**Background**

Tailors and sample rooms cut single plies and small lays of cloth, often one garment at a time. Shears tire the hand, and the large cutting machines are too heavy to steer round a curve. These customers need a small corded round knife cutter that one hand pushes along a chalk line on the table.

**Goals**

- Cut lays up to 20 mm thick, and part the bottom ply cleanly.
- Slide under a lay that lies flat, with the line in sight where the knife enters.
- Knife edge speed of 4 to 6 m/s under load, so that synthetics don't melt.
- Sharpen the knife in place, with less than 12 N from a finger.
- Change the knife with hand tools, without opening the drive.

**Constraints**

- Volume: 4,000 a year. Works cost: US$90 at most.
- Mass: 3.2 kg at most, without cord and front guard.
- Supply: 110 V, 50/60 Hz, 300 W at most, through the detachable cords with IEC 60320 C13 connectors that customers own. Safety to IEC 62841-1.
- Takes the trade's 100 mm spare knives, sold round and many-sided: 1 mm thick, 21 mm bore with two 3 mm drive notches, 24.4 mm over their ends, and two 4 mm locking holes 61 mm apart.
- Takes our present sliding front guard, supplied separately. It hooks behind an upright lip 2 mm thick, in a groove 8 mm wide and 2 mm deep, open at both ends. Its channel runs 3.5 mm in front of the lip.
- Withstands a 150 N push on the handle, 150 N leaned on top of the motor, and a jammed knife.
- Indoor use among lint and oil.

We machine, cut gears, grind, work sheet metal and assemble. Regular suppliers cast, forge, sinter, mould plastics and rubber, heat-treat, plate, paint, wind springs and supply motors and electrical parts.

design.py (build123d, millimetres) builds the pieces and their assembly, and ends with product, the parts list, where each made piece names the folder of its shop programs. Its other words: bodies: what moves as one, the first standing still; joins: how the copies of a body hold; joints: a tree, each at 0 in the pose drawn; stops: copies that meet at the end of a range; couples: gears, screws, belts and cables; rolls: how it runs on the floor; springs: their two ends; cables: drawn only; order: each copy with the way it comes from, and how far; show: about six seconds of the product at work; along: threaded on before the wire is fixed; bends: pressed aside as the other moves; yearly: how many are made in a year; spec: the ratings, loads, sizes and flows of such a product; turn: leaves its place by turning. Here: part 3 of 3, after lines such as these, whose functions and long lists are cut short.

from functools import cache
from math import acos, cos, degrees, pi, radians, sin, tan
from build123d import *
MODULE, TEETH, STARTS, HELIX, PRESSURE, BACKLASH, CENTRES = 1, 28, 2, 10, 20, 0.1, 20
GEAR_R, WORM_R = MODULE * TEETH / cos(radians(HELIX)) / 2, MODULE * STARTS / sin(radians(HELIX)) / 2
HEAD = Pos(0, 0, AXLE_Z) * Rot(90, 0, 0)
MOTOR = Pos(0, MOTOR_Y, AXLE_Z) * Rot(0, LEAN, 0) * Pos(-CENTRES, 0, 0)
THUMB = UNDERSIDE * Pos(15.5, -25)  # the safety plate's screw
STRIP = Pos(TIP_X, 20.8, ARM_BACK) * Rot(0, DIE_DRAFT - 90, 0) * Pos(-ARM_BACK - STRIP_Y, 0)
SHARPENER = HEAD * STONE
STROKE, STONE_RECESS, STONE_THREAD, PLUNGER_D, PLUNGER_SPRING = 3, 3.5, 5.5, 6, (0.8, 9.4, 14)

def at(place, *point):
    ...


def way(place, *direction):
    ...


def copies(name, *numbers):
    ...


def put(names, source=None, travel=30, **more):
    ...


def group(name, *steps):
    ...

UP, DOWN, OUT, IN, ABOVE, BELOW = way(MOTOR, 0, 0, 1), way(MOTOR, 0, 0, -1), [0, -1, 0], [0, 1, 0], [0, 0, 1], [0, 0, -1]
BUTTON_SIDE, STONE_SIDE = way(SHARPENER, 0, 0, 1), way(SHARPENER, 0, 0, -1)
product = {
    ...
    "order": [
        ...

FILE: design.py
        put("@gear", OUT, lead=2 * pi * GEAR_R / tan(radians(HELIX)), at=at(HEAD)),
        put("Axle-1", OUT, 40),
        put("Axle washer-1", IN),
        put("Axle nut-1", IN),
        put("Grease ring-1", OUT),

        group("foot",
              put("Base-1"),
              put("Standard-1", path=[[0, 0, -3], [0, -4, 0], [-19.5, 0, 0], [0, 0, -28], [28, 0, -12], [0, 0, -60]]),
              put(copies("Foot screw", 1, 2), ABOVE),
              put(copies("Foot nut", 1, 2), BELOW),
              group("lower blade", put("Lower blade-1"), put("Carbide tip-1", IN)),
              put("@lower blade", BELOW),
              put("Pivot bush-1", BELOW),
              put("Collar-1", ABOVE),
              put("Foot screw-3", ABOVE),
              put("Guide plate-1", IN),
              put(copies("Guide screw", 1, 2), OUT),
              group("front roller", put("Front carrier-1"), put("Roller-1", BELOW), put("Roller pin-1", OUT)),
              group("rear rollers", put("Rear carrier-1"), put(copies("Roller", 2, 3), BELOW), put("Roller pin-2", OUT), put("Roller pin-3", IN)),
              put("@front roller", BELOW),
              put("@rear rollers", BELOW),
              put("Bridge-1, Lower blade spring-1", BELOW),
              put(copies("Small washer", 1, 2), BELOW),
              *[put(copies(name, *range(1, 9)), BELOW) for name in ("Small spring washer", "Small screw")]),
        put("@foot", OUT, 70),
        put(copies("Standard screw", 1, 2, 3), OUT),
        put("Blade-1", turn={"at": [0, 0, 13.5], "axis": [1, 0, 0], "angle": 11}, path=[[-4, -1.7, 9], [0, -60, 0]]),
        put("Lock nut-1", OUT),
        group("sharpener",
              put("Sharpener sleeve-1"),
              put("Stop nut-1", STONE_SIDE),
              put("Sharpener arm-1", STONE_SIDE),
              put("Sharpener spring-1", BUTTON_SIDE),
              put("Sharpener shaft-1", BUTTON_SIDE, 50),
              put("Sharpener clip-1", way(SHARPENER, -1, 0, 0), 15),
              group("stone", put("Stone-1"), put("Stone bearing outer ring-1, Stone bearing inner ring-1", BUTTON_SIDE)),
              put("@stone", STONE_SIDE),
              put("Small washer-3", STONE_SIDE),
              put("Stone screw-1", STONE_SIDE)),
        put("@sharpener", IN, 60),
        put(copies("Arm screw", 1, 2) + ["Grease cup-1"], IN),
        put("Grease cap-1", IN),
        group("oiler", put("Oiler-1"), put("Felt-1", IN)),
        put("@oiler", OUT, 45),
        put("Oiler spring-1", OUT, 45),
        put("Oiler screw-1", OUT, 50),
        put("Guard spring-1", [-1, 0, 0]),
        put("Guard spring screw-1", way(HEAD * STRIP, 0, 0, 1)),
        put("Safety plate-1", OUT, 45),
        put("Spring washer-1", way(MOTOR * THUMB, 0, 0, -1), 12),
        put("Thumb screw-1", way(MOTOR * THUMB, 0, 0, -1), 12),
    ],
    "show": [
        {"move": {"rocker": 22}, "seconds": 0.4},
        {"move": {"rotor": 5040, "sharpener": STROKE}, "seconds": 0.8, "steady": True},
        {"move": {"rotor": 10080, "stone": 720}, "seconds": 0.8, "steady": True},
        {"move": {"rotor": 15120, "stone": 1080, "sharpener": 0}, "seconds": 0.8, "steady": True},
        {"move": {"rotor": 30240, "roll": 150}, "seconds": 2.4, "steady": True},
        {"move": {"rotor": 32760, "rocker": 0}, "seconds": 0.4, "steady": True},
        {"move": {"rotor": 34020}, "seconds": 0.5},
    ],
}
